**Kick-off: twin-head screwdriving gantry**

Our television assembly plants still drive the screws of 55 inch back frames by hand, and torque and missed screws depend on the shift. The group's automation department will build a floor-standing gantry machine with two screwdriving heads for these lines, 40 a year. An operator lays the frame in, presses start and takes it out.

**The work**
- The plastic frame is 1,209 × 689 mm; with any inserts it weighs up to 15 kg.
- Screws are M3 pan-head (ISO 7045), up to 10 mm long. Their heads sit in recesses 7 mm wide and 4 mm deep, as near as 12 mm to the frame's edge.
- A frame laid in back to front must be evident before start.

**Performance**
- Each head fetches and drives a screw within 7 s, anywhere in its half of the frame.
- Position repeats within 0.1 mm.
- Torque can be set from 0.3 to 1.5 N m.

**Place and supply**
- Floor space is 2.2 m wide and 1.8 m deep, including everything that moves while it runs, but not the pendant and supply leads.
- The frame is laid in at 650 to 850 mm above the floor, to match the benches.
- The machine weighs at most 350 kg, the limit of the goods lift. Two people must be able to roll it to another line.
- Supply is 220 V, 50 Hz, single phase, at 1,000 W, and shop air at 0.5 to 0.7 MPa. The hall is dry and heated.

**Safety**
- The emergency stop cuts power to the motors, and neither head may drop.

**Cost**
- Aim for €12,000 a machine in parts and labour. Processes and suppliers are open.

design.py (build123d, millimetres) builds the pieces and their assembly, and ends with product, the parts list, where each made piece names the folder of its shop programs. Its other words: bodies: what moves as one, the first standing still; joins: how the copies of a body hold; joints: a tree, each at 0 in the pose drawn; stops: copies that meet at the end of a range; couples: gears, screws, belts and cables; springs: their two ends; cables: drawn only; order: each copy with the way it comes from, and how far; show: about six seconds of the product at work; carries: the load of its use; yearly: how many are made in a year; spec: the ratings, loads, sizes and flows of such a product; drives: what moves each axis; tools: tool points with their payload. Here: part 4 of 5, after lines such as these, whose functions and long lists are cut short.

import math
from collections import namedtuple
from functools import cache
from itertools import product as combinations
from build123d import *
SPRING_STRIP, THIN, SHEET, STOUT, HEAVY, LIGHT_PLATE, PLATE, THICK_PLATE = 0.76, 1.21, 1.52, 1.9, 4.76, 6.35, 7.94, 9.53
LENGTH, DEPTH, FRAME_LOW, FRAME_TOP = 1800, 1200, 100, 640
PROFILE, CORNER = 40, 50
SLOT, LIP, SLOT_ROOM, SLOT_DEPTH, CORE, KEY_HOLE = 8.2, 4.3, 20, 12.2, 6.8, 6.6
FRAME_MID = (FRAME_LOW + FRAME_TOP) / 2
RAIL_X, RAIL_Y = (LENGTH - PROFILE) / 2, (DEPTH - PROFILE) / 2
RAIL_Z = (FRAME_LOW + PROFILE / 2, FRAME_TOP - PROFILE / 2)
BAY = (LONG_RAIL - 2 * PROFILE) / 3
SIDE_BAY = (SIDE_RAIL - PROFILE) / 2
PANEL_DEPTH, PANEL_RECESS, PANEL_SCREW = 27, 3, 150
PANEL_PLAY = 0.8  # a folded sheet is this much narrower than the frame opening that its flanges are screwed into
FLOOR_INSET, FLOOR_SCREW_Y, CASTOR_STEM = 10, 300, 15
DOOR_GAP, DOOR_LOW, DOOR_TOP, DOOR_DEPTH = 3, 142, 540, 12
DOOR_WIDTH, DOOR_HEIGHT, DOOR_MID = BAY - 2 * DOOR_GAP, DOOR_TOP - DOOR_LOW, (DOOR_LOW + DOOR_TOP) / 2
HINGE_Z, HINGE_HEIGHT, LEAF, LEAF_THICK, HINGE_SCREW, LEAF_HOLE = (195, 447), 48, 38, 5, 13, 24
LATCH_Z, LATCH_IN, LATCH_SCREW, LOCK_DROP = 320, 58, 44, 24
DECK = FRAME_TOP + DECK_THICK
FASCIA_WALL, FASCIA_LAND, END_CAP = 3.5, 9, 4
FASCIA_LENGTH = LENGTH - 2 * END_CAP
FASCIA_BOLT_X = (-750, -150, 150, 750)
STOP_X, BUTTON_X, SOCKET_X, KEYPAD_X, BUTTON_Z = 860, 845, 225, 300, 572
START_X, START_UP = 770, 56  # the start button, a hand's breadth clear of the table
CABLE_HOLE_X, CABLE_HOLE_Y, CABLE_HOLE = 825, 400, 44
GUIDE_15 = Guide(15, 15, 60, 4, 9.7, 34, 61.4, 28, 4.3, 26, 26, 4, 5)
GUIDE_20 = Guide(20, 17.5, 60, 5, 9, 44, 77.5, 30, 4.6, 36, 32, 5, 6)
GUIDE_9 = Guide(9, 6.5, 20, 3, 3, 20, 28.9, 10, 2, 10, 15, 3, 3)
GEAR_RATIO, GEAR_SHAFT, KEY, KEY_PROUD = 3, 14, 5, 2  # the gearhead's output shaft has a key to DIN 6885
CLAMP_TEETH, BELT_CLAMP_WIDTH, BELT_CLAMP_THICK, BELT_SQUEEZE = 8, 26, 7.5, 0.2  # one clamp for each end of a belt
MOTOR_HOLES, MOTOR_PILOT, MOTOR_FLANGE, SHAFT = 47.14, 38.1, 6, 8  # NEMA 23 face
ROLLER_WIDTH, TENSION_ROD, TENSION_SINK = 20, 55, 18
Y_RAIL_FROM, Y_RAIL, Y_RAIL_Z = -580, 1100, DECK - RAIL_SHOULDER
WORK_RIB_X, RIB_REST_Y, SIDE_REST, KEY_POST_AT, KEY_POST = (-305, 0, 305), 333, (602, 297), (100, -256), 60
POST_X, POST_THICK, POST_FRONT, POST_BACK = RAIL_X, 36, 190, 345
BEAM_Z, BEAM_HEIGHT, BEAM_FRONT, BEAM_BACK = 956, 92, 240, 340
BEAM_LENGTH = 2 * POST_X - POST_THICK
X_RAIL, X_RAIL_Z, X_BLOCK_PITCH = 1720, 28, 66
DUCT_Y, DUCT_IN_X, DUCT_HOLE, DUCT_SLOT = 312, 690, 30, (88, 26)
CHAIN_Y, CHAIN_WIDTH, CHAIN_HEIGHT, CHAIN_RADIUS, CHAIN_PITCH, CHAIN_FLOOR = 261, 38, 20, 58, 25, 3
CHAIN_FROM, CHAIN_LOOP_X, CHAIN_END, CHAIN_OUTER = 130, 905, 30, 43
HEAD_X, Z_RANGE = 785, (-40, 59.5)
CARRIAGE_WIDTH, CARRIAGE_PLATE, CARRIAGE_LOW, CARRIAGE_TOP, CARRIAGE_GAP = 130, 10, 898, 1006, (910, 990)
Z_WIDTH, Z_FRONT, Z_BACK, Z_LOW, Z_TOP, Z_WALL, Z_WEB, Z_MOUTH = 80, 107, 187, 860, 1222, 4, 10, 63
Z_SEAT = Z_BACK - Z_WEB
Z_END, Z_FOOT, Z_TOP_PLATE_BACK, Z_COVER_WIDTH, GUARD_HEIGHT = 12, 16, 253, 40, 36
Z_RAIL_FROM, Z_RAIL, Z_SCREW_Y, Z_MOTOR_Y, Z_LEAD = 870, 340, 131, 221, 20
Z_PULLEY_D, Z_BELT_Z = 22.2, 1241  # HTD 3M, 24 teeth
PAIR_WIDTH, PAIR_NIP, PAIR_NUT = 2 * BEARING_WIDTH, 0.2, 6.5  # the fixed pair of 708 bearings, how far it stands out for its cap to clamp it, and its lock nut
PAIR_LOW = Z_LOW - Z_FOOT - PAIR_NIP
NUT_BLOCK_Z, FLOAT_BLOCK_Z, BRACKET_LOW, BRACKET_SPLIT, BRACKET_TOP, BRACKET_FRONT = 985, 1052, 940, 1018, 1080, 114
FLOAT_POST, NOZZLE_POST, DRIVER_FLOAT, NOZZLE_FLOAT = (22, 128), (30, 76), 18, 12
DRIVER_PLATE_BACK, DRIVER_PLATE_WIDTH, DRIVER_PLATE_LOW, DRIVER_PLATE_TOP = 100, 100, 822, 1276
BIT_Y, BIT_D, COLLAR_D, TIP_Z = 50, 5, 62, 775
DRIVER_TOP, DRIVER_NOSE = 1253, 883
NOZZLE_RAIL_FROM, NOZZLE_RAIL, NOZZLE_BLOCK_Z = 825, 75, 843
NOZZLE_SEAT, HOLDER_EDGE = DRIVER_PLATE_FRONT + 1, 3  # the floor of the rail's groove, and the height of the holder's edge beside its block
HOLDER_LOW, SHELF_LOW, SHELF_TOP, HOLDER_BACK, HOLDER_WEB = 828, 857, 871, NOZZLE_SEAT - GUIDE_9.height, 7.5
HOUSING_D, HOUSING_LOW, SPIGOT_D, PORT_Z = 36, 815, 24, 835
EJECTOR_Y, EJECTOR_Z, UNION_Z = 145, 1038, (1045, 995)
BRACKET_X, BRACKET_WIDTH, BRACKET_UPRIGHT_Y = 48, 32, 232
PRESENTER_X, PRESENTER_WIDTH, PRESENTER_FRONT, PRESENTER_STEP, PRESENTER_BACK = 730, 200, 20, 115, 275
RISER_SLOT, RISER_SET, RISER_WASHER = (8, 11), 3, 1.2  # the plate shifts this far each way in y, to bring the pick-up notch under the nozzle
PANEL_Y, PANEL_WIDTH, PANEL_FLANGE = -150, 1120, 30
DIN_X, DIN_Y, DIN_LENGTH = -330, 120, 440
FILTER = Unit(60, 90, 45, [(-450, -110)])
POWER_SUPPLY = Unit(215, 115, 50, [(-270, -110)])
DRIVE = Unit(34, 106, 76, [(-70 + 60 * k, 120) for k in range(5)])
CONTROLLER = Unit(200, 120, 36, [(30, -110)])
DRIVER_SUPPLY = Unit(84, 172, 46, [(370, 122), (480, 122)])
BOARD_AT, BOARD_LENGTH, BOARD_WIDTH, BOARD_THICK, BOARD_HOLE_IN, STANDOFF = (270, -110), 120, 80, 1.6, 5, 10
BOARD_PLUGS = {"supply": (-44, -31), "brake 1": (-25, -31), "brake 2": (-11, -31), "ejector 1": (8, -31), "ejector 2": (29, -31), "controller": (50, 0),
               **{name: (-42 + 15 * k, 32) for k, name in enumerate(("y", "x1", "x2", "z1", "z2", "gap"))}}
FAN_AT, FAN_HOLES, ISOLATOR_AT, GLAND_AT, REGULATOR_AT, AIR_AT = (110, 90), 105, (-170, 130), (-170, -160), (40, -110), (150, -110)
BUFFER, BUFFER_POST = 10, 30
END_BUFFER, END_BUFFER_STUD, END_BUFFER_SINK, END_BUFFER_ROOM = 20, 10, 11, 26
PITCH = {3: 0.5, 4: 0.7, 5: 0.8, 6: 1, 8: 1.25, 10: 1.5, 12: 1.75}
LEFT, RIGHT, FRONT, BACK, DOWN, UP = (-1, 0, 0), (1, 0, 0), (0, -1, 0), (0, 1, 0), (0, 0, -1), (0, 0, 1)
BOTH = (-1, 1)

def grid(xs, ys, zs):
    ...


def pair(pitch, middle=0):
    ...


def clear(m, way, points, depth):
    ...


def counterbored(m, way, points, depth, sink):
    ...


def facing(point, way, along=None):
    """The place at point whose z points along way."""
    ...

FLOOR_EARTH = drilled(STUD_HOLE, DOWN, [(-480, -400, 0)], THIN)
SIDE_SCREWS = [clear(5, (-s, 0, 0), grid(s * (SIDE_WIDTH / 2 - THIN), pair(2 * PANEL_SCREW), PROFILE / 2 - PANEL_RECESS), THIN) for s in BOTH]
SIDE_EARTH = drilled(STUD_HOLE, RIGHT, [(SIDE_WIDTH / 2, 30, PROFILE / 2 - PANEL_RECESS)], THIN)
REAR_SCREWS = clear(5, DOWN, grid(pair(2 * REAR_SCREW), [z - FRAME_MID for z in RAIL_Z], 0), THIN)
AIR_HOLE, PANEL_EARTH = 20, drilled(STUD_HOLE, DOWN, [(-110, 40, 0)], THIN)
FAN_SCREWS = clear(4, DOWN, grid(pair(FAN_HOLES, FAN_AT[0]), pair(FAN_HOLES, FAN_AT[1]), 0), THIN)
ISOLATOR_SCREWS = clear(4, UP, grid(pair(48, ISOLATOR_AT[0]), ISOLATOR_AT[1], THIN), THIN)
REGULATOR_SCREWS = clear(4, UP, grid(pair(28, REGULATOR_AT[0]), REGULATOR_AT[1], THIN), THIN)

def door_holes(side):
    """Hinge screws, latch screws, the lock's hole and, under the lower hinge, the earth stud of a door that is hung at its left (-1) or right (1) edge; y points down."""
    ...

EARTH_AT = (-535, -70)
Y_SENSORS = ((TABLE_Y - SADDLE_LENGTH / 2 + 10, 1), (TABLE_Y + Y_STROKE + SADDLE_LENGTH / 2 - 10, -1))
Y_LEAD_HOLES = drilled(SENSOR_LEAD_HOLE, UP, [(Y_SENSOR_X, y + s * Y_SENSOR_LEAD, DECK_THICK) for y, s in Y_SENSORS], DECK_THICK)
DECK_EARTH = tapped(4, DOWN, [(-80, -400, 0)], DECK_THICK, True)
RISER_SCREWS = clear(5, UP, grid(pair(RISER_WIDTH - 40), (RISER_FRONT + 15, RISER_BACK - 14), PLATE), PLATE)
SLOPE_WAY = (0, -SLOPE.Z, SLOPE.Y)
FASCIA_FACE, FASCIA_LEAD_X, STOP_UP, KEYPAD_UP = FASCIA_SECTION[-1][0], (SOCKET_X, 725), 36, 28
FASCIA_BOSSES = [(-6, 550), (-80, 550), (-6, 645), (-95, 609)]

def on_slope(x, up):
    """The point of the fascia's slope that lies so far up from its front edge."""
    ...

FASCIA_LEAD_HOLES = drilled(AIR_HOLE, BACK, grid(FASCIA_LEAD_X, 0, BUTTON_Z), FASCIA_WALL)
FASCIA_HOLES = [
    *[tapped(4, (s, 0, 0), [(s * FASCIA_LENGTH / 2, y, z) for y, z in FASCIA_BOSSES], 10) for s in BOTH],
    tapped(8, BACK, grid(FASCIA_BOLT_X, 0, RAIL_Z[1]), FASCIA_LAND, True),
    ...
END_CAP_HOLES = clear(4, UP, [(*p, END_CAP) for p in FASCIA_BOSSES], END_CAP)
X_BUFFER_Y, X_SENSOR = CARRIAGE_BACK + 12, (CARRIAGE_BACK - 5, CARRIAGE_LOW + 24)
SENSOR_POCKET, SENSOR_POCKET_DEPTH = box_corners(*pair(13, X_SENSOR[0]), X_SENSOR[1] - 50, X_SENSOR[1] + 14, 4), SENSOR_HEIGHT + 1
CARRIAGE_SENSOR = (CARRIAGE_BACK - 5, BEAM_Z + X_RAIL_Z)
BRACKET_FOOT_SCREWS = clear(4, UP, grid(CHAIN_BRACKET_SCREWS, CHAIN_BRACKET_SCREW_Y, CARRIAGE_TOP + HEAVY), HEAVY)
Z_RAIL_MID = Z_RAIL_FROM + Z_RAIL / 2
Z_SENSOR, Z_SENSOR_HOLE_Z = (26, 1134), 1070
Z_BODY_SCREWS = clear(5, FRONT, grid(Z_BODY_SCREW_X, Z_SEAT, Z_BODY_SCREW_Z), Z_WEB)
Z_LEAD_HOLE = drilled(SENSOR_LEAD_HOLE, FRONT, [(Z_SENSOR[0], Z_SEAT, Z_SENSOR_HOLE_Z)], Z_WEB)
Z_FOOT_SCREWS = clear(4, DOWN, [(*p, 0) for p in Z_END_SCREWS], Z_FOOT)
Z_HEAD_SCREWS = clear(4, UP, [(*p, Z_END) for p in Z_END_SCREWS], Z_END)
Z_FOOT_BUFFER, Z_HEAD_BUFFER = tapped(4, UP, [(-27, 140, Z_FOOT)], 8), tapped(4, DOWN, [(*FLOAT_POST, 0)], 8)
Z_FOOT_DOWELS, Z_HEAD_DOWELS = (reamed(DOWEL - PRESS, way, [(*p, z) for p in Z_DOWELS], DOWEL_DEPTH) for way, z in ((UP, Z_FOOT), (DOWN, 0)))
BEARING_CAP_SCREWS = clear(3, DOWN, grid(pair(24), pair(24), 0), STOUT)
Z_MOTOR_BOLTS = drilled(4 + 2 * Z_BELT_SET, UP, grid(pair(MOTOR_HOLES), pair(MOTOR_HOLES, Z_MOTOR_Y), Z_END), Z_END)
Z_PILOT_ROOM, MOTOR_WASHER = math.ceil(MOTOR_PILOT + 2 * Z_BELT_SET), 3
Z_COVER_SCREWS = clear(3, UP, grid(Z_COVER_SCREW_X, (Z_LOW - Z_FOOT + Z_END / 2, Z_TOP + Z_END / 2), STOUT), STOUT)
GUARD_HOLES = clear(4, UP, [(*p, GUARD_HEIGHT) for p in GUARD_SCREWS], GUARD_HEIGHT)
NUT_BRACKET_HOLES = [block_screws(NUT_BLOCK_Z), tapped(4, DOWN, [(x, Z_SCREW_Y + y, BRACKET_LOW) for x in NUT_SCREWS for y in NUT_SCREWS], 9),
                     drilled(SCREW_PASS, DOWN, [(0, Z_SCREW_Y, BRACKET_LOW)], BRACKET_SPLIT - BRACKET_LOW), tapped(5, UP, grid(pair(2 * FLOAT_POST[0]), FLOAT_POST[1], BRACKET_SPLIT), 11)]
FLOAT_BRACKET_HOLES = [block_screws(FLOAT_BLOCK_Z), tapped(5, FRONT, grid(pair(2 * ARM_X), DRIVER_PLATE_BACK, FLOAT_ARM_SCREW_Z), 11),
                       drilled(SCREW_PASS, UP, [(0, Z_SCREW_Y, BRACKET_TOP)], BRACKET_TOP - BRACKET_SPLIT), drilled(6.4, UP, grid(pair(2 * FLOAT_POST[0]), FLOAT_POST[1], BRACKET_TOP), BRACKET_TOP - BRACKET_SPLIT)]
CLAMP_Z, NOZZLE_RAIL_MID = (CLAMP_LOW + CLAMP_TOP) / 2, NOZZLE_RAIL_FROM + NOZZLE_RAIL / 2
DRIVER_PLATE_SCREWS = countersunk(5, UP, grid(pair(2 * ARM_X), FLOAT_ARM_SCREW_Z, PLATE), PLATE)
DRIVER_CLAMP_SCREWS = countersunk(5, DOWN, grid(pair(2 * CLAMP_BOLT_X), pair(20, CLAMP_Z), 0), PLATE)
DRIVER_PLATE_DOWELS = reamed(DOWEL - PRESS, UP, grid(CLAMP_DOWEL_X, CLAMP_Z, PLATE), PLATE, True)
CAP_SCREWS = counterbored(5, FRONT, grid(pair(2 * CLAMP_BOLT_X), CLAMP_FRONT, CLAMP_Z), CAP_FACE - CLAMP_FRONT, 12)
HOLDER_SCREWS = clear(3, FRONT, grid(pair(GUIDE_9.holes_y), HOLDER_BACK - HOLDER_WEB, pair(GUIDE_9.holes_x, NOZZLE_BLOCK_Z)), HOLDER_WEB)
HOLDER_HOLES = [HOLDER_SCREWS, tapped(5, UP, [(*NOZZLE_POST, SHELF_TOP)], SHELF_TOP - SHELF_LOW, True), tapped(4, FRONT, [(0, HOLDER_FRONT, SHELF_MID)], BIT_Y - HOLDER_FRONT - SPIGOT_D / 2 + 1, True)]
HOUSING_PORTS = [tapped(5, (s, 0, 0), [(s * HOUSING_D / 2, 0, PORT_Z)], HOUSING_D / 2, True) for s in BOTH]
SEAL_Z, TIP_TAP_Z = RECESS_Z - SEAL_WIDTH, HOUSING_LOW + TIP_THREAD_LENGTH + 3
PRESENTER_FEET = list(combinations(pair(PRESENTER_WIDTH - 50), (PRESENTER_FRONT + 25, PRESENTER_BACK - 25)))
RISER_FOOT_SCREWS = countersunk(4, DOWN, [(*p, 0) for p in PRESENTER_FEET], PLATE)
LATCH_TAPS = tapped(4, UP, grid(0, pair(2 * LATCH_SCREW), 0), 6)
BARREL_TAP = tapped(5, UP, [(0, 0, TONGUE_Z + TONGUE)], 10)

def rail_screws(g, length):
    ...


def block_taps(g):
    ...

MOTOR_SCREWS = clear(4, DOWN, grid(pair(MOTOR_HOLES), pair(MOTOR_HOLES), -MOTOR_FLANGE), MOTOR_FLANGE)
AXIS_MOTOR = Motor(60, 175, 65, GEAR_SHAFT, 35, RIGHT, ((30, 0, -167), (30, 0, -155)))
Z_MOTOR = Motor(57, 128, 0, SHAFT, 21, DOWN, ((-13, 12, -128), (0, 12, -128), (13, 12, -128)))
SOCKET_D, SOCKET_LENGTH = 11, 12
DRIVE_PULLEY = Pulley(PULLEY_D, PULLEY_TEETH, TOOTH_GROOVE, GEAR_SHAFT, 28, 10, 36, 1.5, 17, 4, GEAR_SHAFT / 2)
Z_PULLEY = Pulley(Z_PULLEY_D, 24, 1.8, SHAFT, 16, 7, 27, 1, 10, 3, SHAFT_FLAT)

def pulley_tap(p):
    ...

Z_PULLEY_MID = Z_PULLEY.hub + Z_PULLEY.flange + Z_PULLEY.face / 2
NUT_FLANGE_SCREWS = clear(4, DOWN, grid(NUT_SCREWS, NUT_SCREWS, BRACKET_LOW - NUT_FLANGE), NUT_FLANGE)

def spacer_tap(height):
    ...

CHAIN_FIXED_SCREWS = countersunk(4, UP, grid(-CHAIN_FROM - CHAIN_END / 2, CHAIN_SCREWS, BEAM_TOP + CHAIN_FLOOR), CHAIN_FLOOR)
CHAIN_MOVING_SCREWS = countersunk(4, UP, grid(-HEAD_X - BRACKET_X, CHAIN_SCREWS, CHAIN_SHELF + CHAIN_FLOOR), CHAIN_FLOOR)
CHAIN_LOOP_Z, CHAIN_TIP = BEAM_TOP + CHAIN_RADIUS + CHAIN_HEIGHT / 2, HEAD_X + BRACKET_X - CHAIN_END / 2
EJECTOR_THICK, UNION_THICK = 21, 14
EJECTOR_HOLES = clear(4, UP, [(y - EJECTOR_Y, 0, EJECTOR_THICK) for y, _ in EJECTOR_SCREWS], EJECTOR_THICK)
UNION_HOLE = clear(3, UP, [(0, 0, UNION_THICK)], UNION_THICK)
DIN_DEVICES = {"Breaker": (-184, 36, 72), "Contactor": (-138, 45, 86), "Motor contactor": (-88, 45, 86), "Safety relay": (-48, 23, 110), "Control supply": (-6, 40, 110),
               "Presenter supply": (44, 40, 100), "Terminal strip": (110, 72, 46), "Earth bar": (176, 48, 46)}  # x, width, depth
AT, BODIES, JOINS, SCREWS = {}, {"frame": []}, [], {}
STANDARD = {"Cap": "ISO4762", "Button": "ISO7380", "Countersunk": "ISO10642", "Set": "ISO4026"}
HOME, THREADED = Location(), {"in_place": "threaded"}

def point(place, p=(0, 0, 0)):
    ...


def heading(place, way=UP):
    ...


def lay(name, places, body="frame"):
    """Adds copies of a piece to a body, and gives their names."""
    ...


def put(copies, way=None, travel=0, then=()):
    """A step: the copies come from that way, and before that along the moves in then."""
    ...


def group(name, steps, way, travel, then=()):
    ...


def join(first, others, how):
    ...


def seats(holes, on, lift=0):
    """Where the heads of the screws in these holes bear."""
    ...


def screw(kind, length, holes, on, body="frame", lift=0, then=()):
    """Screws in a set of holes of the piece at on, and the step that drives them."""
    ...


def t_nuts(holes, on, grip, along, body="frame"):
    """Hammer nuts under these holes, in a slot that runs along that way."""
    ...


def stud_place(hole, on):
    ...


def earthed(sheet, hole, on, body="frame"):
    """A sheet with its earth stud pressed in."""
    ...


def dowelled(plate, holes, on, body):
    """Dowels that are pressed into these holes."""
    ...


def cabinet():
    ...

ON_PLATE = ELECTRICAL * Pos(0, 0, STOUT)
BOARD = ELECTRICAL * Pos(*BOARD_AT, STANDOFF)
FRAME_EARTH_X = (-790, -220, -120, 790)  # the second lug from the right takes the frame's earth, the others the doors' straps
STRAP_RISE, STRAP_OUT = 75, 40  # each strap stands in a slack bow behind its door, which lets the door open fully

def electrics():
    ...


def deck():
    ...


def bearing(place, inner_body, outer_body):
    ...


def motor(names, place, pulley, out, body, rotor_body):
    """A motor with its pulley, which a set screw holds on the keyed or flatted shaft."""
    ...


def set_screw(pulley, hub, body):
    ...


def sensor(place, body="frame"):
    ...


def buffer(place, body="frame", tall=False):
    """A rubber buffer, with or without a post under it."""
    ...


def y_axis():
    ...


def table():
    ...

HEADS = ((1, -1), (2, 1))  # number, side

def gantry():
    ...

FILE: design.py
def z_slide(k, s):
    head, carriage, slide, driver, spindle = Pos(s * HEAD_X, 0, 0), f"carriage {k}", f"slide {k}", f"driver {k}", f"z{k} screw"
    axis, bracket = head * Pos(0, Z_SCREW_Y, 0), head * Pos(s * BRACKET_X, 0, 0)
    lane = facing((0, CHAIN_Y, 0), UP, (-s, 0, 0))
    steps = put(lay("Chain run", lane) + lay("Chain loop", lane, carriage), UP, 40) + screw("Countersunk", 8, CHAIN_FIXED_SCREWS, lane)
    steps += put(lay("Chain bracket", bracket, carriage), FRONT, 110) + screw("Button", 10, BRACKET_FOOT_SCREWS, bracket, carriage) + screw("Countersunk", 8, CHAIN_MOVING_SCREWS, lane, carriage)
    case, grommet = lay("Z body", head, carriage), lay("Sensor grommet", seats(Z_LEAD_HOLE, head), carriage)
    join(grommet, case, "snap")
    steps += put(case, FRONT, 20) + screw("Cap", 20, Z_BODY_SCREWS, head, carriage) + put(grommet, FRONT, 15)
    rail = head * facing((0, Z_SEAT, Z_RAIL_MID), FRONT, UP)
    steps += put(lay("Z rail", rail, carriage), FRONT, 80) + screw("Cap", 16, rail_screws(GUIDE_15, Z_RAIL), rail, carriage) + sensor(head * facing((Z_SENSOR[0], Z_SEAT, Z_SENSOR[1]), FRONT, UP), carriage)
    for z, body in ((NUT_BLOCK_Z, slide), (FLOAT_BLOCK_Z, driver)):
        steps += put(lay("Block 15", head * facing((0, Z_SEAT, z), FRONT, UP), body), UP, 300)
    ball_screw = lay("Ball screw", axis, spindle)
    own = put(ball_screw + lay("Ball nut", axis, slide)) + put(lay("Nut bracket", head, slide), UP, 310) + screw("Cap", 16, NUT_FLANGE_SCREWS, axis, slide)
    own += put(lay("Float bracket", head, driver), UP, 250) + put(lay("Float spring", head * Pos(*FLOAT_POST, BRACKET_TOP), driver), UP, 10)
    own += put(lay("Float post", head * Pos(*FLOAT_POST, BRACKET_SPLIT), slide) + lay("Float stop", head * Pos(-FLOAT_POST[0], FLOAT_POST[1], BRACKET_SPLIT), slide), UP, 112)
    inner, outer = bearing(axis * Pos(0, 0, Z_TOP), spindle, carriage)
    join(inner, ball_screw, "press")
    own += put(inner + outer, UP, 40)
    steps += group(f"z{k} screw", own, FRONT, 60) + screw("Cap", 30, NUT_BRACKET_HOLES[0], head, slide) + screw("Cap", 30, FLOAT_BRACKET_HOLES[0], head, driver)

    place, fixed, cap = head * Pos(0, 0, Z_LOW - Z_FOOT), axis * Pos(0, 0, PAIR_LOW), axis * Pos(0, 0, PAIR_LOW - STOUT)
    plate = lay("Z foot plate", place, carriage)
    own = put(plate) + dowelled(plate, Z_FOOT_DOWELS, place, carriage) + put(lay("Fixed bearing inner rings", fixed, spindle) + lay("Fixed bearing outer rings", fixed, carriage), DOWN, 20)
    own += put(lay("Bearing cap", cap, carriage), DOWN, 10) + screw("Button", 8, BEARING_CAP_SCREWS, cap, carriage) + buffer(seats(Z_FOOT_BUFFER, place)[0], carriage, True)
    steps += group(f"z foot plate {k}", own, DOWN, 140) + screw("Button", 25, Z_FOOT_SCREWS, place, carriage) + put(lay("Bearing nut", fixed * facing((0, 0, 0), DOWN), spindle), DOWN, 12)

    place, face = head * Pos(0, 0, Z_TOP), head * Pos(0, Z_MOTOR_Y, Z_TOP)
    plate = lay("Z head plate", place, carriage)
    own = put(plate) + dowelled(plate, Z_HEAD_DOWELS, place, carriage) + buffer(seats(Z_HEAD_BUFFER, place)[0], carriage, True)
    own += group(f"z{k} motor", motor(("Z motor", "Z rotor", "Z pulley"), face, Z_PULLEY, Z_BELT_Z - Z_PULLEY_MID - Z_TOP, carriage, f"z{k} rotor"), DOWN, 40)
    own += screw("Cap", 30, MOTOR_SCREWS, face, carriage) + put(lay("Motor washer", seats(Z_MOTOR_BOLTS, place), carriage), UP, 15)
    own += put(lay("Nylon nut M4", seats(Z_MOTOR_BOLTS, place, MOTOR_WASHER), carriage), UP, 15)
    steps += group(f"z head plate {k}", own, UP, 140) + screw("Cap", 20, Z_HEAD_SCREWS, place, carriage)

    hub, guard, cover = axis * facing((0, 0, Z_BELT_Z + Z_PULLEY_MID), DOWN, RIGHT), head * Pos(0, 0, Z_TOP + Z_END), head * facing((0, Z_FRONT, 0), FRONT, RIGHT)
    steps += put(lay("Z pulley", hub, spindle), UP, 25) + set_screw(Z_PULLEY, hub, spindle)
    steps.append({"put": lay("Z belt", axis * facing((0, 0, Z_BELT_Z), UP, BACK), carriage), **THREADED})
    steps += put(lay("Belt guard", guard, carriage), UP, 30) + screw("Cap", 45, GUARD_HOLES, guard, carriage)
    steps += put(lay("Z cover", cover, carriage), FRONT, 15) + screw("Button", 8, Z_COVER_SCREWS, cover, carriage)
    ejector = head * facing((s * Z_WIDTH / 2, EJECTOR_Y, EJECTOR_Z), (s, 0, 0), BACK)
    return steps + put(lay("Ejector", ejector, carriage), (s, 0, 0), 10) + screw("Cap", 25, EJECTOR_HOLES, ejector, carriage)


DRIVER_PARTS = ("Driver shell", "Driver switch", "Driver hanger", "Driver collar", "Driver nut", "Driver plug")

def tool_head(k, s):
    head, driver, nozzle, spindle = Pos(s * HEAD_X, 0, 0), f"driver {k}", f"nozzle {k}", f"spindle {k}"
    plate, axis, rail = head * facing((0, DRIVER_PLATE_BACK, 0), FRONT, RIGHT), head * Pos(0, BIT_Y, 0), head * facing((0, NOZZLE_SEAT, NOZZLE_RAIL_MID), FRONT, UP)
    base = lay("Driver plate", plate, driver)
    own = put(base) + dowelled(base, DRIVER_PLATE_DOWELS, plate, driver) + put(lay("Driver clamp", head, driver), FRONT, 10) + screw("Countersunk", 16, DRIVER_CLAMP_SCREWS, plate, driver)
    own += put(lay("Nozzle rail", rail, driver), FRONT, 10) + screw("Cap", 8, rail_screws(GUIDE_9, NOZZLE_RAIL), rail, driver)
    own += put(lay("Nozzle block", head * facing((0, NOZZLE_SEAT, NOZZLE_BLOCK_Z), FRONT, UP), nozzle), DOWN, 40)
    own += put(lay("Nozzle holder", head, nozzle), FRONT, 20) + screw("Cap", 10, HOLDER_SCREWS, head, nozzle)
    own += put(lay("Float spring", head * Pos(*NOZZLE_POST, SHELF_TOP), driver), RIGHT, 30) + put(lay("Nozzle post", head * Pos(*NOZZLE_POST, SHELF_TOP), nozzle), UP, 90)
    for t, z in zip(BOTH, UNION_Z):
        union = head * facing((t * DRIVER_PLATE_WIDTH / 2, DRIVER_PLATE_BACK - PLATE / 2, z), (t, 0, 0), BACK)
        own += put(lay("Vacuum union", union, driver), (t, 0, 0), 10) + screw("Cap", 20, UNION_HOLE, union, driver)
    steps = group(f"driver plate {k}", own, FRONT, 20) + screw("Countersunk", 16, DRIVER_PLATE_SCREWS, plate, driver)
    unit = [copy for name in DRIVER_PARTS for copy in lay(name, axis, driver)] + lay("Driver spindle", axis, spindle) + lay("Bit", axis, spindle)
    steps += put(unit, UP, 180, [(0, -100, 0)]) + put(lay("Clamp cap", head, driver), FRONT, 45) + screw("Cap", 40, CAP_SCREWS, head, driver)
    housing, seal = lay("Nozzle housing", axis, nozzle), lay("Bit seal", axis * Pos(0, 0, SEAL_Z), nozzle)
    join(seal, housing, "press")
    own = put(housing) + put(seal, UP, 20) + put(lay("Nozzle tip", axis, nozzle), DOWN, 12)
    for port in HOUSING_PORTS:
        own += put(lay("Elbow", axis * facing(port.points[0], port.way, BACK), nozzle), port.way, 6)
    return steps + group(f"nozzle {k}", own, DOWN, 95) + screw("Set", 8, HOLDER_HOLES[-1], head, nozzle)


PRESENTER_PARTS = ("Presenter case", "Presenter rail", "Presenter lid", "Presenter display")


def presenter(s):
    place = Pos(s * PRESENTER_X, 0, 0)
    plate = place * Pos(0, 0, DECK)
    unit = [copy for name in PRESENTER_PARTS for copy in lay(name, place)] + lay("Presenter foot", [place * Pos(*p) for p in PRESENTER_FEET])
    own = put(unit) + put(lay("Presenter plate", plate), DOWN, 10) + screw("Countersunk", 20, RISER_FOOT_SCREWS, plate)
    return group(f"presenter {s + 2}", own, UP, 20) + put(lay("Presenter washer", seats(RISER_SCREWS, plate)), UP, 10) + screw("Button", 16, RISER_SCREWS, plate, lift=RISER_WASHER)


FASCIA = Pos(0, -DEPTH / 2, 0)
PENDANT, MAINS_PLUG = Pos(1230, -790, 0), Pos(-960, 1330, 0)


def fascia():
    bar = lay("Fascia", FASCIA)
    own = put(bar)
    for s in BOTH:
        cap = FASCIA * Plane.YZ.offset(s * (FASCIA_LENGTH + END_CAP) / 2 - END_CAP / 2).location
        own += put(lay("End cap", cap), (s, 0, 0), 10) + screw("Button", 12, END_CAP_HOLES._replace(way=(0, 0, s), points=[(*p, END_CAP * (s > 0)) for p in FASCIA_BOSSES]), cap)
    stop, keypad = FASCIA * facing(on_slope(STOP_X, STOP_UP), SLOPE_WAY, RIGHT), lay("Keypad", FASCIA * facing(on_slope(KEYPAD_X, KEYPAD_UP), SLOPE_WAY, RIGHT))
    socket, button = seats(FASCIA_HOLES[-2], FASCIA)
    grommets = lay("Fascia grommet", seats(FASCIA_LEAD_HOLES, FASCIA))
    join(keypad, bar, "glue")
    join(grommets, bar, "snap")
    own += put(grommets, BACK, 8) + put(lay("Start button", FASCIA * facing(on_slope(START_X, START_UP), SLOPE_WAY, RIGHT)), SLOPE_WAY, 40)
    own += put(lay("Stop button", stop) + lay("Stop knob", stop), SLOPE_WAY, 45) + put(keypad, SLOPE_WAY, 5) + put(lay("Reset button", button), FRONT, 30) + put(lay("Pendant socket", socket) + lay("Pendant plug", socket), FRONT, 20)
    bolts = clear(8, BACK, grid(FASCIA_BOLT_X, PROFILE, RAIL_Z[1]), PROFILE)
    return group("fascia", own, FRONT, 30) + screw("Cap", 50, bolts, FASCIA)


SERVICE = facing((0, DEPTH / 2 + THIN, FRAME_MID), FRONT, RIGHT) * Pos(-BAY - PROFILE, 0, 0)
REAR_PANELS = [SERVICE * Pos(k * (BAY + PROFILE), 0, 0) for k in (2, 1)]
SIDE_PANELS = [facing((t * (LENGTH / 2 - PANEL_RECESS), s * (SIDE_BAY + PROFILE) / 2, FRAME_MID), (-t, 0, 0), (0, -t, 0)) for t in BOTH for s in BOTH]


def services(sheet):
    """Fan, main switch, air regulator and lead-throughs, on their panel."""
    def outside(at):
        return SERVICE * facing((*at, 0), DOWN, LEFT)

    steps = earthed(sheet, PANEL_EARTH, SERVICE) + put(lay("Fan", SERVICE * Pos(*FAN_AT, THIN)), FRONT, 40) + screw("Button", 10, FAN_SCREWS, SERVICE)
    steps += put(lay("Isolator", outside(ISOLATOR_AT)), BACK, 55) + screw("Button", 6, ISOLATOR_SCREWS, SERVICE)
    steps += put(lay("Air regulator", outside(REGULATOR_AT)), BACK, 10) + screw("Button", 6, REGULATOR_SCREWS, SERVICE)
    grommet = lay("Air grommet", outside(AIR_AT))
    join(grommet, sheet, "snap")
    return steps + put(lay("Mains gland", outside(GLAND_AT)), BACK, 12) + put(lay("Gland nut", SERVICE * Pos(*GLAND_AT, THIN)), FRONT, 30) + put(grommet, BACK, 8)


def panels():
    """The side panels come from outside, and their screws through the nearest door's opening."""
    steps = [step for place in SIDE_PANELS for holes in SIDE_SCREWS for step in t_nuts(holes, place, THIN + PANEL_PLAY / 2, UP)]
    for k, place in enumerate(SIDE_PANELS, 1):
        steps += group(f"side panel {k}", earthed(lay("Side panel", place), SIDE_EARTH, place), heading(place, DOWN), 40)
        for holes in SIDE_SCREWS:
            x, inward = point(place, holes.points[0])[0], [80 * v for v in heading(place)]
            steps += screw("Button", 8, holes, place, then=[inward, (math.copysign(700, x) - x - inward[0], 0, 0), (0, -DEPTH - 100, 0)])
    for k, place in enumerate([*REAR_PANELS, SERVICE], 1):
        own = services(lay("Service panel", place)) if place is SERVICE else earthed(lay("Rear panel", place), PANEL_EARTH, place)
        steps += t_nuts(REAR_SCREWS, place, THIN, RIGHT) + group(f"rear panel {k}", own, BACK, 60)
        steps += screw("Button", 8, REAR_SCREWS, place)
    return steps


DOORS = ((1, -1, -BAY - PROFILE), (2, -1, 0), (3, 1, BAY + PROFILE))  # number, hinged edge, middle


def knuckle(side, x):
    return (x + side * (BAY - DOOR_GAP) / 2, -DEPTH / 2 - LEAF_THICK)


def lock(side, x):
    return (x - side * (DOOR_WIDTH / 2 - LATCH_IN), -DEPTH / 2, LATCH_Z - LOCK_DROP)


def doors():
    steps = []
    for k, side, x in DOORS:
        body, place, holes = f"door {k}", facing((x, -DEPTH / 2, DOOR_MID), BACK, RIGHT), door_holes(side)
        slot_x = x + side * (BAY + (PROFILE if k == 2 else CORNER)) / 2
        frame_screws = clear(5, FRONT, grid(slot_x, -DEPTH / 2 - LEAF_THICK, [z + d for z in HINGE_Z for d in pair(2 * HINGE_SCREW)]), LEAF_THICK)
        catch, catch_screw = Pos(x - side * (BAY / 2 - 70), -RAIL_Y, FRAME_LOW + PROFILE), counterbored(5, UP, [(0, 0, 13)], 13, 8)
        steps += t_nuts(frame_screws, HOME, LEAF_THICK, UP) + t_nuts(catch_screw, catch, 13, RIGHT) + put(lay("Door catch", catch), UP, 20) + screw("Cap", 12, catch_screw, catch)
        own = earthed(lay("Door" if side < 0 else "Right door", place, body), holes[3], place, body)
        for z in HINGE_Z:
            hinge = Pos(*knuckle(side, x), z) * Rot(0, 90 + 90 * side, 0)
            own += put(lay("Frame leaf", hinge) + lay("Door leaf", hinge, body), FRONT, 10)
        own += screw("Button", 12, holes[0], place, body, LEAF_THICK) + put(lay("Nut M5", [place * Pos(u, v, THIN) for u, v, _ in holes[0].points], body), BACK, 10)
        latch = facing(lock(side, x), BACK, RIGHT)
        barrel = latch * Rot(0, 0, 90 + 90 * side)
        own += put(lay("Latch case", latch * Pos(0, -LOCK_DROP, 0), body) + lay("Latch barrel", barrel, f"latch {k}"), FRONT, 25) + screw("Button", 6, holes[1], place, body)
        own += put(lay("Latch tongue", barrel, f"latch {k}"), BACK, 10) + screw("Button", 8, BARREL_TAP, barrel, f"latch {k}")
        hung = group(body, own, (side, -0.05, 0), 14, [(0, -60, 0)])  # the tongue goes into its slot first, then the hinged edge swings in
        hung[-1]["turn"] = {"at": [x - side * DOOR_WIDTH / 2, -DEPTH / 2, LATCH_Z], "axis": [0, 0, -side], "angle": 3}
        steps += hung + screw("Button", 12, frame_screws, HOME)
    return steps


FRAME_STEPS, TRIM_STEPS = cabinet()
ORDER = FRAME_STEPS + fascia() + electrics() + deck() + y_axis() + presenter(-1) + presenter(1) + gantry()
TABLE_STEPS, LOADING = table()
ORDER += TABLE_STEPS + panels() + doors() + TRIM_STEPS + put(lay("Pendant", PENDANT) + lay("Mains plug", MAINS_PLUG), UP, 10) + LOADING

# ------------------------------------------------------------------ cables and air tubes
CABLES, BEND = [], 3.3  # bend radius, in diameters
CORD, GREY_CORD, AIR, ORANGE, EARTH = "black rubber", "grey plastic", "black plastic", "#e08020 plastic", "#9ac020 plastic"
LANE_Y, LANE_Z, PLATE_END_X = -290, 350, PANEL_WIDTH / 2 + 40  # where the leads run in front of the electrical plate; their ties and trunking are left off
# Name: diameter, and place across and above the middle of a head's bundle
BUNDLE = {"z motor": (6.5, 0, 2.5), "driver": (6, 6.3, 2.5), "air": (6, -6.3, 2.5), "z encoder": (5, 0, -3.3), "brake": (4, -4.6, -3), "ejector": (4, 4.6, -3), "z sensor": (3, -8.2, -2.5), "gap": (3, 8.2, -2.5),
          "x motor": (6.5, 0, -9.2), "x encoder": (5, -5.9, -8.2), "presenter": (4, 5.4, -7.6), "x sensor": (3, -10, -6), "ready": (3, 9, -6)}
PRESENTER_SLACK = [(720, 380, 654), (545, 520, 654), (560, 590, 654), (640, 590, 680), (730, 590, 680), (820, 590, 660), (820, 480, 660)]  # the right presenter's lead lies in a bow on the deck, lower than the table


def stations(corners, radius):
    """Points and directions along a line whose corners are rounded."""
    points = [Vector(*c) for c in corners]
    ways = [(b - a).normalized() for a, b in zip(points, points[1:])]
    line = [(points[0], ways[0])]
    for corner, before, after in zip(points[1:], ways, ways[1:]):
        reach = radius * math.tan(math.radians(before.get_angle(after)) / 2)
        line += [(corner - before * reach, before), (corner + after * reach, after)]
    return line + [(points[-1], ways[-1])]


def beside(line, across, above):
    """One lead of the bundle that follows this line."""
    side, before, lead = Vector(BACK), line[0][1], []
    for at, way in line:
        if before.get_angle(way) > 0.01:
            side = side.rotate(Axis((0, 0, 0), before.cross(way)), before.get_angle(way))
        lead.append((at + side * across + way.cross(side) * above, way))
        before = way
    return lead


def cable(d, finish, *stretches):
    """Each stretch is a body and a list of corners, or of stations."""
    through = []
    for body, line in stretches:
        for at, way in line if isinstance(tuple(line[0])[0], Vector) else stations(line, BEND * d):
            if not through or math.dist(through[-1][1], tuple(at)) > 1:
                through.append([body, [round(v, 1) for v in at], [round(v, 3) + 0.0 for v in way]])
    CABLES.append({"d": d, "finish": finish, "through": through})


def motor_sockets(name, number, kind):
    return [point(AT[name][number - 1], Vector(p) + Vector(kind.way) * SOCKET_LENGTH) for p in kind.sockets]


def terminal(unit, along, k=0):
    x, y = unit.places[k]
    return point(ON_PLATE, (x + along, y - unit.height / 2 + 7, unit.depth - 12))


def din_terminal(name, along=0, row=-1):
    x, _, depth = DIN_DEVICES[name]
    return point(ON_PLATE, (DIN_X + x + along, DIN_Y + 33 * row, depth - 16))


def board_plug(name):
    return point(BOARD, (*BOARD_PLUGS[name], BOARD_THICK))


def landing(start, end):
    """The corners from a point in the lane, along it, to a terminal."""
    (_, y, z), (x, _, height) = start, end
    return [tuple(start), (x, y, z), (x, y, height), end]


def lane(x):
    """The next free place in the lane."""
    return (x, LANE_Y + 22 - 44 * (len(CABLES) % 2), LANE_Z - 18 + 6 * (len(CABLES) // 2 % 6))


def link(d, start, end, finish=GREY_CORD):
    at = lane(start[0])
    cable(d, finish, ("frame", [start, (*at[:2], start[2]), *landing(at, end)]))


def lead_in(d, corners, end, finish=CORD):
    """A lead that comes along y, from the fascia or from behind the plate, into the lane."""
    at = lane(corners[-1][0])
    cable(d, finish, ("frame", [*corners, (*at[:2], corners[-1][2]), *landing(at, end)]))


def earthing():
    """Every lead has a terminal of its own on the earth bar."""
    bar = (din_terminal("Earth bar", along, row) for row in BOTH for along in range(-18, 19, 6))
    x, y, z = point(SERVICE, (*ISOLATOR_AT, 45))
    lead_in(3, [(x + 9, y, z - 7), (x + 9, y - 25, z - 7), (x + 35, y - 25, z - 7)], next(bar), EARTH)
    link(3, din_terminal("Terminal strip", 30), next(bar), EARTH)
    link(3, point(ON_PLATE, (EARTH_AT[0] + 4, EARTH_AT[1], 1)), next(bar), EARTH)
    (x, y, _), rail_top = DECK_EARTH.points[0], FRAME_LOW + PROFILE + 1
    lead_in(3, [(x + 4, y, FRAME_TOP - 1), (x + 4, y, FRAME_TOP - 30)], next(bar), EARTH)
    lead_in(3, [(FRAME_EARTH_X[2] + 5.5, -RAIL_Y, rail_top), (FRAME_EARTH_X[2] + 5.5, -RAIL_Y, rail_top + 30)], next(bar), EARTH)
    x, y, _ = FLOOR_EARTH.points[0]
    lead_in(3, [(x + 4, y, FRAME_LOW + 1), (x + 4, y, rail_top + 30)], next(bar), EARTH)
    for k, place in enumerate([*REAR_PANELS, SERVICE]):
        x, y, z = point(stud_place(PANEL_EARTH, place), (4, 0, THIN + 1))
        lead_in(3, [(x, y, z), (x, y - 150, z), (math.copysign(PLATE_END_X + 30 + 6 * k, x), y - 150, z)], next(bar), EARTH)
    for k, place in enumerate(SIDE_PANELS):
        x, y, z = point(stud_place(SIDE_EARTH, place), (0, 0, THIN + 1))
        lead_in(3, [(x - math.copysign(4, x), y, z), (math.copysign(PLATE_END_X + 50 + 6 * k, x), y, z)], next(bar), EARTH)
    for (k, side, x), lug_x in zip(DOORS, FRAME_EARTH_X[:2] + FRAME_EARTH_X[3:]):
        stud_x, y = x + door_holes(side)[3].points[0][0] - 4.5 * side, -DEPTH / 2 + THIN + 1
        cable(3, EARTH, ("frame", [(lug_x + 5.5 * side, -RAIL_Y, rail_top), (lug_x + 5.5 * side, -RAIL_Y, rail_top + STRAP_RISE)]),
              (f"door {k}", [(stud_x, y + STRAP_OUT, rail_top + STRAP_RISE), (stud_x, y + STRAP_OUT, HINGE_Z[0]), (stud_x, y, HINGE_Z[0])]))


def cabinet_wiring():
    strip = [din_terminal("Terminal strip", along) for along in range(-30, 1, 10)]
    link(6, din_terminal("Breaker"), terminal(FILTER, 18), CORD)
    link(6, terminal(FILTER, -18), strip[0], CORD)
    for start, name in zip(strip[1:], ("Contactor", "Control supply", "Presenter supply")):
        link(5, start, din_terminal(name, -10, 1), CORD)
    for along, end in zip((-14, -7, 0), (terminal(POWER_SUPPLY, -80), terminal(DRIVER_SUPPLY, -25, 0), terminal(DRIVER_SUPPLY, -25, 1))):
        link(5, din_terminal("Contactor", along), end, CORD)
    link(7, terminal(POWER_SUPPLY, 60), din_terminal("Motor contactor", -10, 1), CORD)
    for name, along in (("Contactor", -9), ("Motor contactor", -5)):  # each has its coil's lead and its mirror contact's
        link(3, din_terminal("Safety relay", along), din_terminal(name, 9, 1))
        link(3, din_terminal(name, 3, 1), din_terminal("Safety relay", along + 12, 1))
    for along, end in zip((-6, 6), (terminal(CONTROLLER, -90), din_terminal("Safety relay", -7, 1))):
        link(4, din_terminal("Control supply", along), end)
    link(4, din_terminal("Safety relay", -2, 1), board_plug("supply"))
    link(3, din_terminal("Safety relay", 10), terminal(CONTROLLER, -50))
    for k in range(len(DRIVE.places)):
        link(5, din_terminal("Motor contactor", 8 * k - 16), terminal(DRIVE, -10, k), CORD)
        link(4, terminal(CONTROLLER, (20, 50, -30, -10, 30)[k]), terminal(DRIVE, 10, k))
    for k in range(len(DRIVER_SUPPLY.places)):
        link(4, terminal(CONTROLLER, 70 + 8 * k), terminal(DRIVER_SUPPLY, 0, k))
    link(5, terminal(CONTROLLER, 90), board_plug("controller"))

    for name, (x, y, z), out, along in zip(("x motor", "x encoder"), motor_sockets("Axis motor", 1, AXIS_MOTOR), (25, 35), (-4, 3)):
        lead_in(BUNDLE[name][0], [(x, y, z), (x + out, y, z), (x + out, y, 455 - out), (-PLATE_END_X + along, y, 455 - out)], terminal(DRIVE, along))
    for (y, s), (x, hole_y, _), end in zip(Y_SENSORS, Y_LEAD_HOLES.points, (board_plug("y"), terminal(CONTROLLER, 0))):
        corners = [(x, y + 10 * s, DECK + 3.5), (x, y + 14 * s, DECK + 3.5), (x, hole_y - 14 * s, DECK + 12), (x, hole_y, DECK + 12), (x, hole_y, BUTTON_Z)]
        lead_in(3, corners + [(PLATE_END_X, hole_y, BUTTON_Z)] * (y > PANEL_Y), end)
    x, y, z = point(SERVICE, (FAN_AT[0] - 56, FAN_AT[1] - 30, THIN + 25))
    lead_in(3, [(x, y, z), (x, y - 40, z), (-PLATE_END_X - 15, y - 40, z)], din_terminal("Control supply", 13))

    y, inside = -DEPTH / 2, -DEPTH / 2 - 38
    stop, keypad = (Vector(0, y, 0) + Vector(on_slope(*at)) for at in ((STOP_X, STOP_UP), (KEYPAD_X, KEYPAD_UP)))
    below_stop, below_keypad = stop - Vector(SLOPE_WAY) * 63, keypad - Vector(SLOPE_WAY) * 60
    lead_in(4, [stop - Vector(SLOPE_WAY) * 38, below_stop, (FASCIA_LEAD_X[1] - 3, below_stop.Y, below_stop.Z)], din_terminal("Safety relay"))
    lead_in(4, [(BUTTON_X, y + FASCIA_FACE + 26, BUTTON_Z), (BUTTON_X, inside, BUTTON_Z - 3), (FASCIA_LEAD_X[1] + 3, inside, BUTTON_Z - 3)], din_terminal("Safety relay", 6))
    start = Vector(0, y, 0) + Vector(on_slope(START_X, START_UP)) - Vector(SLOPE_WAY) * 30
    below_start = start - Vector(SLOPE_WAY) * 44
    lead_in(3, [start, below_start, (FASCIA_LEAD_X[1] + 2.5, below_start.Y, below_start.Z)], terminal(CONTROLLER, 10))
    lead_in(3, [keypad, below_keypad, (SOCKET_X + 4.5, below_keypad.Y, below_keypad.Z)], terminal(CONTROLLER, 60), GREY_CORD)
    lead_in(6, [(SOCKET_X, y + FASCIA_FACE + 16, BUTTON_Z)], terminal(CONTROLLER, 40))
    px, py, _ = PENDANT.position
    cable(7, CORD, ("frame", stations([(SOCKET_X, y + FASCIA_FACE - 56, BUTTON_Z), (SOCKET_X, -775, BUTTON_Z), (255, -850, 493), (448, -850, 379), (666, -850, 258), (px - 180, py, 16), (px - 105, py, 16)], 60)))

    (x, y, z), (_, switch_y, switch_z), (px, py, _) = point(SERVICE, (*GLAND_AT, 0)), point(SERVICE, (*ISOLATOR_AT, 45)), MAINS_PLUG.position
    cable(9, CORD, ("frame", [(px + 44, py, 11), (px + 100, py, 5), (-700, 1270, 5), (x, y + 200, 5), (x, y + 90, z), (x, y, z), (x, switch_y - 50, z), (x, switch_y - 50, switch_z - 7), (x, switch_y, switch_z - 7)]))
    lead_in(6, [(x + 9, switch_y, switch_z + 7)], din_terminal("Breaker", 0, 1))
    x, y, z = point(SERVICE, (REGULATOR_AT[0] - 34, REGULATOR_AT[1], -24))
    cable(8, "#2050d0 plastic", ("frame", [(x, y, z), (x - 40, y, z), (x - 40, y + 60, 4), (x - 40, y + 300, 4)]))


def head_wiring(k, s):
    """The leads of one side; u counts from the head's middle toward the machine's."""
    carriage, driver, nozzle = f"carriage {k}", f"driver {k}", f"nozzle {k}"

    def at(u, y, z):
        return (s * (HEAD_X - u), y, z)

    low, high, bow_x, turn = CHAIN_LOOP_Z - CHAIN_RADIUS, CHAIN_LOOP_Z + CHAIN_RADIUS, CHAIN_LOOP_X + CHAIN_RADIUS, (CHAIN_LOOP_Z - CHAIN_RADIUS - BEAM_Z) / 2
    bow = stations([(s * CHAIN_TIP, CHAIN_Y, high), (s * bow_x, CHAIN_Y, high), (s * bow_x, CHAIN_Y, low), (s * (CHAIN_LOOP_X - 10), CHAIN_Y, low)], CHAIN_RADIUS)
    trunk = stations([(s * x, y, z) for x, y, z in (
        (CHAIN_FROM + CHAIN_END, CHAIN_Y, low), (CHAIN_FROM - 16, CHAIN_Y, low), (CHAIN_FROM - 16 - DUCT_Y + CHAIN_Y, DUCT_Y, low), (18, DUCT_Y, low), (18, DUCT_Y, BEAM_Z), (DUCT_IN_X, DUCT_Y, BEAM_Z),
        (DUCT_IN_X, CABLE_HOLE_Y, BEAM_Z), (DUCT_IN_X, CABLE_HOLE_Y, 885), (CABLE_HOLE_X, CABLE_HOLE_Y, 885), (CABLE_HOLE_X, CABLE_HOLE_Y, LANE_Z), (CABLE_HOLE_X, LANE_Y, LANE_Z), (PLATE_END_X, LANE_Y, LANE_Z))], turn)

    def from_head(name, corners, u, end, start=(), finish=CORD):
        """From the head, along its inner side at u, through chain and duct to the cabinet."""
        d, *place = BUNDLE[name]
        loop, rest = beside(bow, place[0], -s * place[1]), beside(trunk, place[0], -s * place[1])
        _, y, z = loop[0][0]
        if end:
            tail = landing(rest[-1][0], end)
        else:  # the air tube leaves the bundle under the deck
            rest = rest[:-5]
            (x, trunk_y, _), (out_x, out_y, out_z) = rest[-1][0], point(SERVICE, (AIR_AT[0], AIR_AT[1] + 3.1 * s, -24))
            tail = [rest[-1][0], (x, trunk_y, out_z), (out_x, trunk_y, out_z), (out_x, out_y, out_z), (out_x - AIR_AT[0] + REGULATOR_AT[0] + 34, out_y, out_z)]
        cable(d, finish, *start, (carriage, [*corners(y, z), at(u, y, z), loop[0][0]]), (carriage, loop), ("frame", rest), ("frame", tail))

    def from_post(name, corners, end):
        """From something that stands still, down through the deck to the cabinet."""
        d, *place = BUNDLE[name]
        rest = beside(trunk, place[0], -s * place[1])[-5:]
        x, y, _ = rest[0][0]
        cable(d, CORD, ("frame", [*corners(x, y), (x, y, 720)]), ("frame", rest), ("frame", landing(rest[-1][0], end)))

    side, port_z = Z_WIDTH / 2 + EJECTOR_THICK / 2, EJECTOR_Z + 35
    ends = terminal(DRIVE, -4, 2 + k), terminal(DRIVE, 3, 2 + k), board_plug(f"brake {k}")
    for name, socket, u, z, end in zip(("z motor", "z encoder", "brake"), motor_sockets("Z motor", k, Z_MOTOR), (62, 55, 48), (1036, 1046, 1056), ends):
        from_head(name, lambda y, _: [socket, (*socket[:2], z), at(u, y, z)], u, end)
    u, z = -s * Z_SENSOR[0], Z_SENSOR_HOLE_Z
    from_head("z sensor", lambda y, _: [at(u, Z_SEAT - 3.5, Z_SENSOR[1] - 18), at(u, Z_SEAT - 3.5, z), at(u, Z_MOTOR_Y, z), at(50, y, z)], 50, board_plug(f"z{k}"))
    from_head("ejector", lambda y, _: [at(-side, EJECTOR_Y + 32, EJECTOR_Z - 12), at(-side, 205, EJECTOR_Z - 12), at(60, 205, EJECTOR_Z - 12), at(60, y, EJECTOR_Z + 40)], 60, board_plug(f"ejector {k}"))
    y, z = EJECTOR_Y + 18, Z_LOW - Z_FOOT - 11
    from_head("air", lambda _, top: [at(-side, y, EJECTOR_Z - 35), at(-side, y, z), at(46, y, z), at(46, y, top)], 46, None, finish=AIR)
    plug = [(Vector(at(0, BIT_Y, DRIVER_TOP + z)), Vector(UP)) for z in (0, 26)]
    from_head("driver", lambda y, _: [at(25, 150, 1345), at(64, y, 1290)], 64, terminal(DRIVER_SUPPLY, 25, k - 1), [(driver, plug)])
    if k == 1:
        u, (y, z) = CARRIAGE_WIDTH / 2 + 3.5, CARRIAGE_SENSOR
        from_head("gap", lambda lane_y, _: [at(u, y, z + 10), at(u, y, 1040), at(u, lane_y, 1090)], u, board_plug("gap"))

    union_x, union_y, elbow_x, elbow_y = DRIVER_PLATE_WIDTH / 2 + UNION_THICK / 2, DRIVER_PLATE_BACK - PLATE / 2, HOUSING_D / 2 + 12, BIT_Y + 16
    for t, z in zip(BOTH, UNION_Z):  # u = -t * s * x
        hand, finish = -t * s, AIR if t == s else ORANGE
        foot = [at(hand * elbow_x, elbow_y, PORT_Z), at(hand * elbow_x, elbow_y + 20, PORT_Z), at(hand * (elbow_x + 42), elbow_y + 20, PORT_Z), at(hand * (elbow_x + 42), elbow_y + 20, PORT_Z + 30)]
        cable(6, AIR, (nozzle, foot), (driver, [(Vector(at(hand * union_x, union_y, z - 22)), Vector(UP))]))
        rise = (driver, [at(hand * union_x, union_y, z + 22), at(hand * union_x, union_y, 1130)])
        if t == s:
            cable(6, finish, rise, (carriage, [at(-side, EJECTOR_Y + 18, 1150), at(-side, EJECTOR_Y + 18, port_z)]))
        else:
            cable(6, finish, rise, (carriage, [at(54, 185, 1150), at(54, 185, 1080), at(54, 212, EJECTOR_Z + 10), at(-side, 212, EJECTOR_Z + 10), at(-side, EJECTOR_Y + 32, EJECTOR_Z + 10)]))

    for name, (socket_x, y, z), along in zip(("x motor", "x encoder"), motor_sockets("Axis motor", k + 1, AXIS_MOTOR), (-4, 3)):
        from_post(name, lambda x, trunk_y: [(socket_x, y, z), (s * 862, y, z), (s * 872, y, 850), (s * 864, y - 15, 790), (x, trunk_y, 745)], terminal(DRIVE, along, k))
    x, sunk, (y, z) = s * (BEAM_LENGTH / 2 - 3.5), s * (BEAM_LENGTH / 2 + SENSOR_POCKET_DEPTH - 3.5), X_SENSOR
    from_post("x sensor", lambda trunk_x, trunk_y: [(sunk, y, z - 18), (sunk, y, z - 30), (x, y, z - 46), (x, y, 860), (x, POST_BACK + 10, 860), (trunk_x, trunk_y, 790)], board_plug(f"x{k}"))
    for name, z, end in (("presenter", 790, din_terminal("Presenter supply", 6 * s)), ("ready", 805, terminal(CONTROLLER, -70 + 6 * s))):
        x = s * (PRESENTER_X + 70)
        slack = PRESENTER_SLACK if (name, s) == ("presenter", 1) else []
        from_post(name, lambda trunk_x, trunk_y: [(x, PRESENTER_BACK, z), (x, PRESENTER_BACK + 40, z), *slack, (trunk_x, trunk_y, z)], end)


cabinet_wiring()
earthing()
for number, hand in HEADS:
    head_wiring(number, hand)

# ------------------------------------------------------------------ product
ALUMINIUM, PROFILE_ALLOY, SHEET_ALLOY = "aluminium 6061-T6", "aluminium 6063-T6", "aluminium 5052-H32"
SILVER, GREY, BLUE, BLACK = "#e2e1e3 anodised aluminium", "#b9b8b8 paint", "#14c4ec paint", "black plastic"
MADE = {
    (PROFILE_ALLOY, SILVER): ["Corner post", "Long rail", "Side rail", "Cross rail", "Mid post", "Support bar", "Fascia", "Beam", "Beam cover", "Z body"],
    (ALUMINIUM, SILVER): ["Deck plate", "Idler fork", "Idler roller", "Y end block", "Y saddle", "Table plate", "Left locator", "Right locator", "Left post", "Right post", "Motor plate", "Belt anchor",
                          "X carriage", "Z head plate", "Nut bracket", "Float bracket", "Nozzle housing", "Presenter plate"],
    (ALUMINIUM, "#d8cfbc anodised aluminium"): ["Driver plate", "Driver clamp", "Clamp cap", "Nozzle holder"],
    (ALUMINIUM, "black anodised aluminium"): ["Z foot plate"],
    (SHEET_ALLOY, SILVER): ["Y cover", "Z cover"],
    (SHEET_ALLOY, "aluminium"): ["Floor"],
    (SHEET_ALLOY, GREY): ["Deck skin"],
    ("steel DC01", BLUE): ["Side panel", "Rear panel", "Service panel", "Door", "Right door"],
    ("mild steel S235", "black paint"): ["Chain bracket"],
    ("galvanised steel DX51D", "zinc steel"): ["Electrical plate"],
    ("mild steel S235", "zinc steel"): ["Foot plate", "Belt plate", "Bearing cap"],
    ("stainless spring steel 301", "stainless steel"): ["Pusher"],
    ("steel C45", "blackened steel"): ["Nozzle tip"],
    ("spring steel", "steel"): ["Float spring"],
    ("acrylic", "#141a66 plastic"): ["End cap"],
    ("PETG", BLACK): ["Belt guard"],
    ("FR4", "green plastic"): ["IO board"],
}


def thread(male, d, start, end, pitch=None):
    return {"male": male, "d": d, "pitch": pitch or PITCH[d], "from": list(start), "to": list(end)}


def threads_of(*sets):
    return [thread(False, h.d, p, Vector(p) - Vector(h.way) * h.depth, h.pitch) for h in sets for p in h.points]


def stud(d, length, pitch=None):
    return [thread(True, d, (0, 0, 0), (0, 0, -length), pitch)]


def bought(name, finish, grams=None, threads=None, material=None, **more):
    return {key: value for key, value in {"bought": name, "finish": finish, "grams": grams, "threads": threads, "material": material, **more}.items() if value}


AXIS_MOTOR_NAME = f"closed-loop stepper gear motor 60 mm 48 V 5 A 3 N m, 1000-line encoder and index, planetary gearhead {GEAR_RATIO}:1, 8 arcmin, keyed shaft {GEAR_SHAFT} for 500 N radial, 700 N at most"
PAIR_NAME = "angular-contact ball bearings 708A, preloaded back-to-back pair 8 x 22 x 14"
Z_MOTOR_NAME = "closed-loop stepper motor 57 mm 48 V 3 A 1.2 N m with encoder, index and 24 V power-off brake"
DRIVER_NAME = "electric screwdriver: brushless motor 30 V 60 W, planetary gears, clutch 0.2-2 N m, 1000 rpm, bit PH1"
CHAIN_NAME, LATCH_NAME = "cable chain 14 x 32, bend radius 58, with end brackets", "flush cabinet latch 112 x 30 with cam lock"
PRESENTER_NAME, CASTOR_NAME = "rotary screw presenter M3 15 V 2.4 A", f"swivel castor 64 mm with brake, stem M12 x {CASTOR_STEM}"
BOUGHT = {
    **{name: {"bought": f"{STANDARD[kind]} M{m}x{length}"} for name, (kind, m, length) in SCREWS.items()},
    **{name: bought(f"PVC cover strip for slot 8, {name.split()[-1]} long", "#3f9fdc plastic", material="PVC") for name in AT if name.startswith("Slot strip")},
    **{f"T-nut M{m}": bought(f"hammer T-nut M{m} for slot 8", "zinc steel", 3, [thread(False, m, (0, 0, -0.8), (0, 0, -LIP - 2.9))]) for m in (5, 6)},
    **{name: bought(f"shoulder screw ISO 7379 6 x {length} M5", "blackened steel", threads=stud(5, 9.5), material="alloy steel 42CrMo4") for name, length in (("Float post", 100), ("Float stop", 80), ("Nozzle post", 75))},
    "Nut M5": {"bought": "ISO4032 M5"},
    "Nut M4": {"bought": "ISO4032 M4"},
    "Nylon nut M4": {"bought": "ISO10511 M4"},
    "Nylon nut M6": {"bought": "ISO7040 M6"},
    "Tension rod": {"bought": f"ROD M6x{TENSION_ROD}"},
    "Motor washer": bought(f"thick washer 4.3 x 12 x {MOTOR_WASHER}", "zinc steel", 2.3),
    "Clinch nut": {"bought": "CLINCH M4"},
    "Board standoff": {"bought": f"STANDOFF M3x{STANDOFF}"},
    "Earth stud": {"bought": "STUD M4x10"},
    "Lock nut M6": {"bought": "ISO4035 M6"},
    "Lock nut M12": {"bought": "ISO4035 M12"},
    "Post dowel": {"bought": "ISO2338 6x16"},
    "Dowel": {"bought": "ISO2338 4x12"},
    "Presenter washer": bought("large washer ISO 7093 M5", "zinc steel", 1.5),
    "Idler pin": {"bought": "ISO2338 8x28"},
    "Idler spacer": bought("spacer ring 8 x 12 x 3.5", "steel", 1.7),
    "Bearing inner ring": {"bought": "BEARING 608"},
    "Bearing outer ring": {"bought": "BEARING 608"},
    "Fixed bearing inner rings": bought(PAIR_NAME, "steel", 8),
    "Fixed bearing outer rings": bought(PAIR_NAME, "steel", 16),

    "Bearing nut": bought("self-locking bearing lock nut M8 x 1", "blackened steel", 5, [thread(False, SHAFT, (0, 0, 0), (0, 0, PAIR_NUT), 1)]),
    "Castor fork": bought(CASTOR_NAME, "zinc steel", 330, [thread(True, 12, (0, 0, 0), (0, 0, CASTOR_STEM))]),
    "Castor wheel": bought(CASTOR_NAME, "#a82040 plastic", 110),
    "Levelling foot": bought("levelling foot M12 x 100, base 92", "#4a4c50 plastic", 260, [thread(True, 12, (0, 0, 30), (0, 0, 120))], "mild steel S235"),
    "Frame leaf": bought("zinc hinge 76 x 48 for 40 series profile", "#bcbcbc zinc steel", 60, material="zinc"),
    "Door leaf": bought("zinc hinge 76 x 48 for 40 series profile", "#bcbcbc zinc steel", 55, material="zinc"),
    "Latch case": bought(LATCH_NAME, "#d0d0d0 chrome", 120, threads_of(LATCH_TAPS), "zinc"),
    "Latch barrel": bought(LATCH_NAME, "chrome", 18, threads_of(BARREL_TAP)),
    "Latch tongue": bought("cam tongue 68 for a 7 mm square drive", "zinc steel", 27),
    "Door catch": bought("magnetic door catch", BLACK, 20),
    "Deck grommet": bought("rubber grommet 44 x 36", "black rubber", 6, material="rubber"),
    "Air grommet": bought("rubber grommet 20 x 13", "black rubber", 1, material="rubber"),
    "Sensor grommet": bought("rubber grommet 8 x 5 for a 10 wall", "black rubber", 0.7, material="rubber"),
    "Fascia grommet": bought("rubber grommet 20 x 13 for a 3.5 wall", "black rubber", 1.5, material="rubber"),
    "Duct grommet": bought("rubber grommet 30 x 24 for a 4.5 wall", "black rubber", 3, material="rubber"),
    "Y rail": bought(f"linear guide rail HGR20 x {Y_RAIL}", "steel", 2390),
    "X rail": bought(f"linear guide rail HGR15 x {X_RAIL}", "steel", 2490),
    "Z rail": bought(f"linear guide rail HGR15 x {Z_RAIL}", "steel", 490),
    "Nozzle rail": bought(f"linear guide rail MGNR9 x {NOZZLE_RAIL}", "steel", 29),
    "Y block": bought("linear guide ball block HGH20CA", "steel", 300, threads_of(block_taps(GUIDE_20))),
    "Block 15": bought("linear guide ball block HGH15CA", "steel", 180, threads_of(block_taps(GUIDE_15))),
    "Nozzle block": bought("linear guide ball block MGN9C", "steel", 16, threads_of(block_taps(GUIDE_9))),
    "Axis motor": bought(AXIS_MOTOR_NAME, "black paint", 2130),
    "Axis rotor": bought(AXIS_MOTOR_NAME, "steel", 270),
    "Z motor": bought(Z_MOTOR_NAME, "#8e8e90 paint", 1050),
    "Z rotor": bought(Z_MOTOR_NAME, "steel", 200),
    "Drive pulley": bought(f"timing pulley HTD 5M 20 teeth for 15 belt, bore {GEAR_SHAFT} with keyway", "aluminium", 45, threads_of(pulley_tap(DRIVE_PULLEY)), ALUMINIUM),
    "Z pulley": bought("timing pulley HTD 3M 24 teeth for 9 belt, bore 8", "aluminium", 14, threads_of(pulley_tap(Z_PULLEY)), ALUMINIUM),
    "X belt": bought("timing belt HTD 5M x 15, steel cord, open, cut to 3315", "black rubber", 230, material="rubber"),
    "Y belt": bought("timing belt HTD 5M x 15, steel cord, open, cut to 2200", "black rubber", 150, material="rubber"),
    "Z belt": bought("timing belt HTD 252-3M-9", "black rubber", 6, material="rubber"),
    "Belt clamp": bought(f"toothed clamp plate for belt HTD 5M x 15, {CLAMP_TEETH} teeth, four holes", "aluminium", 15, material=ALUMINIUM),
    "Ball screw": bought(f"ball screw 12 x {Z_LEAD} C7 with flanged nut, ends machined", "steel", 320, [thread(True, SHAFT, (0, 0, PAIR_LOW + 1.5), (0, 0, PAIR_LOW - PAIR_NUT - 1), 1)]),
    "Ball nut": bought(f"ball screw 12 x {Z_LEAD} C7 with flanged nut, ends machined", "steel", 140),
    "Buffer": bought(f"rubber buffer 12 x {BUFFER} M4", "black rubber", 3, stud(4, 7), "rubber"),
    "End buffer": bought(f"polyurethane buffer {END_BUFFER} x {END_BUFFER} M6, 80 Shore A", "black rubber", 14, stud(6, END_BUFFER_STUD), "TPU"),
    **{name: bought(f"steel hexagon spacer M4 x {height}, male-female, 8 across flats", "zinc steel", grams, stud(4, 7) + threads_of(spacer_tap(height)))
       for name, height, grams in (("Buffer post", BUFFER_POST, 13), ("Key post", KEY_POST, 26))},
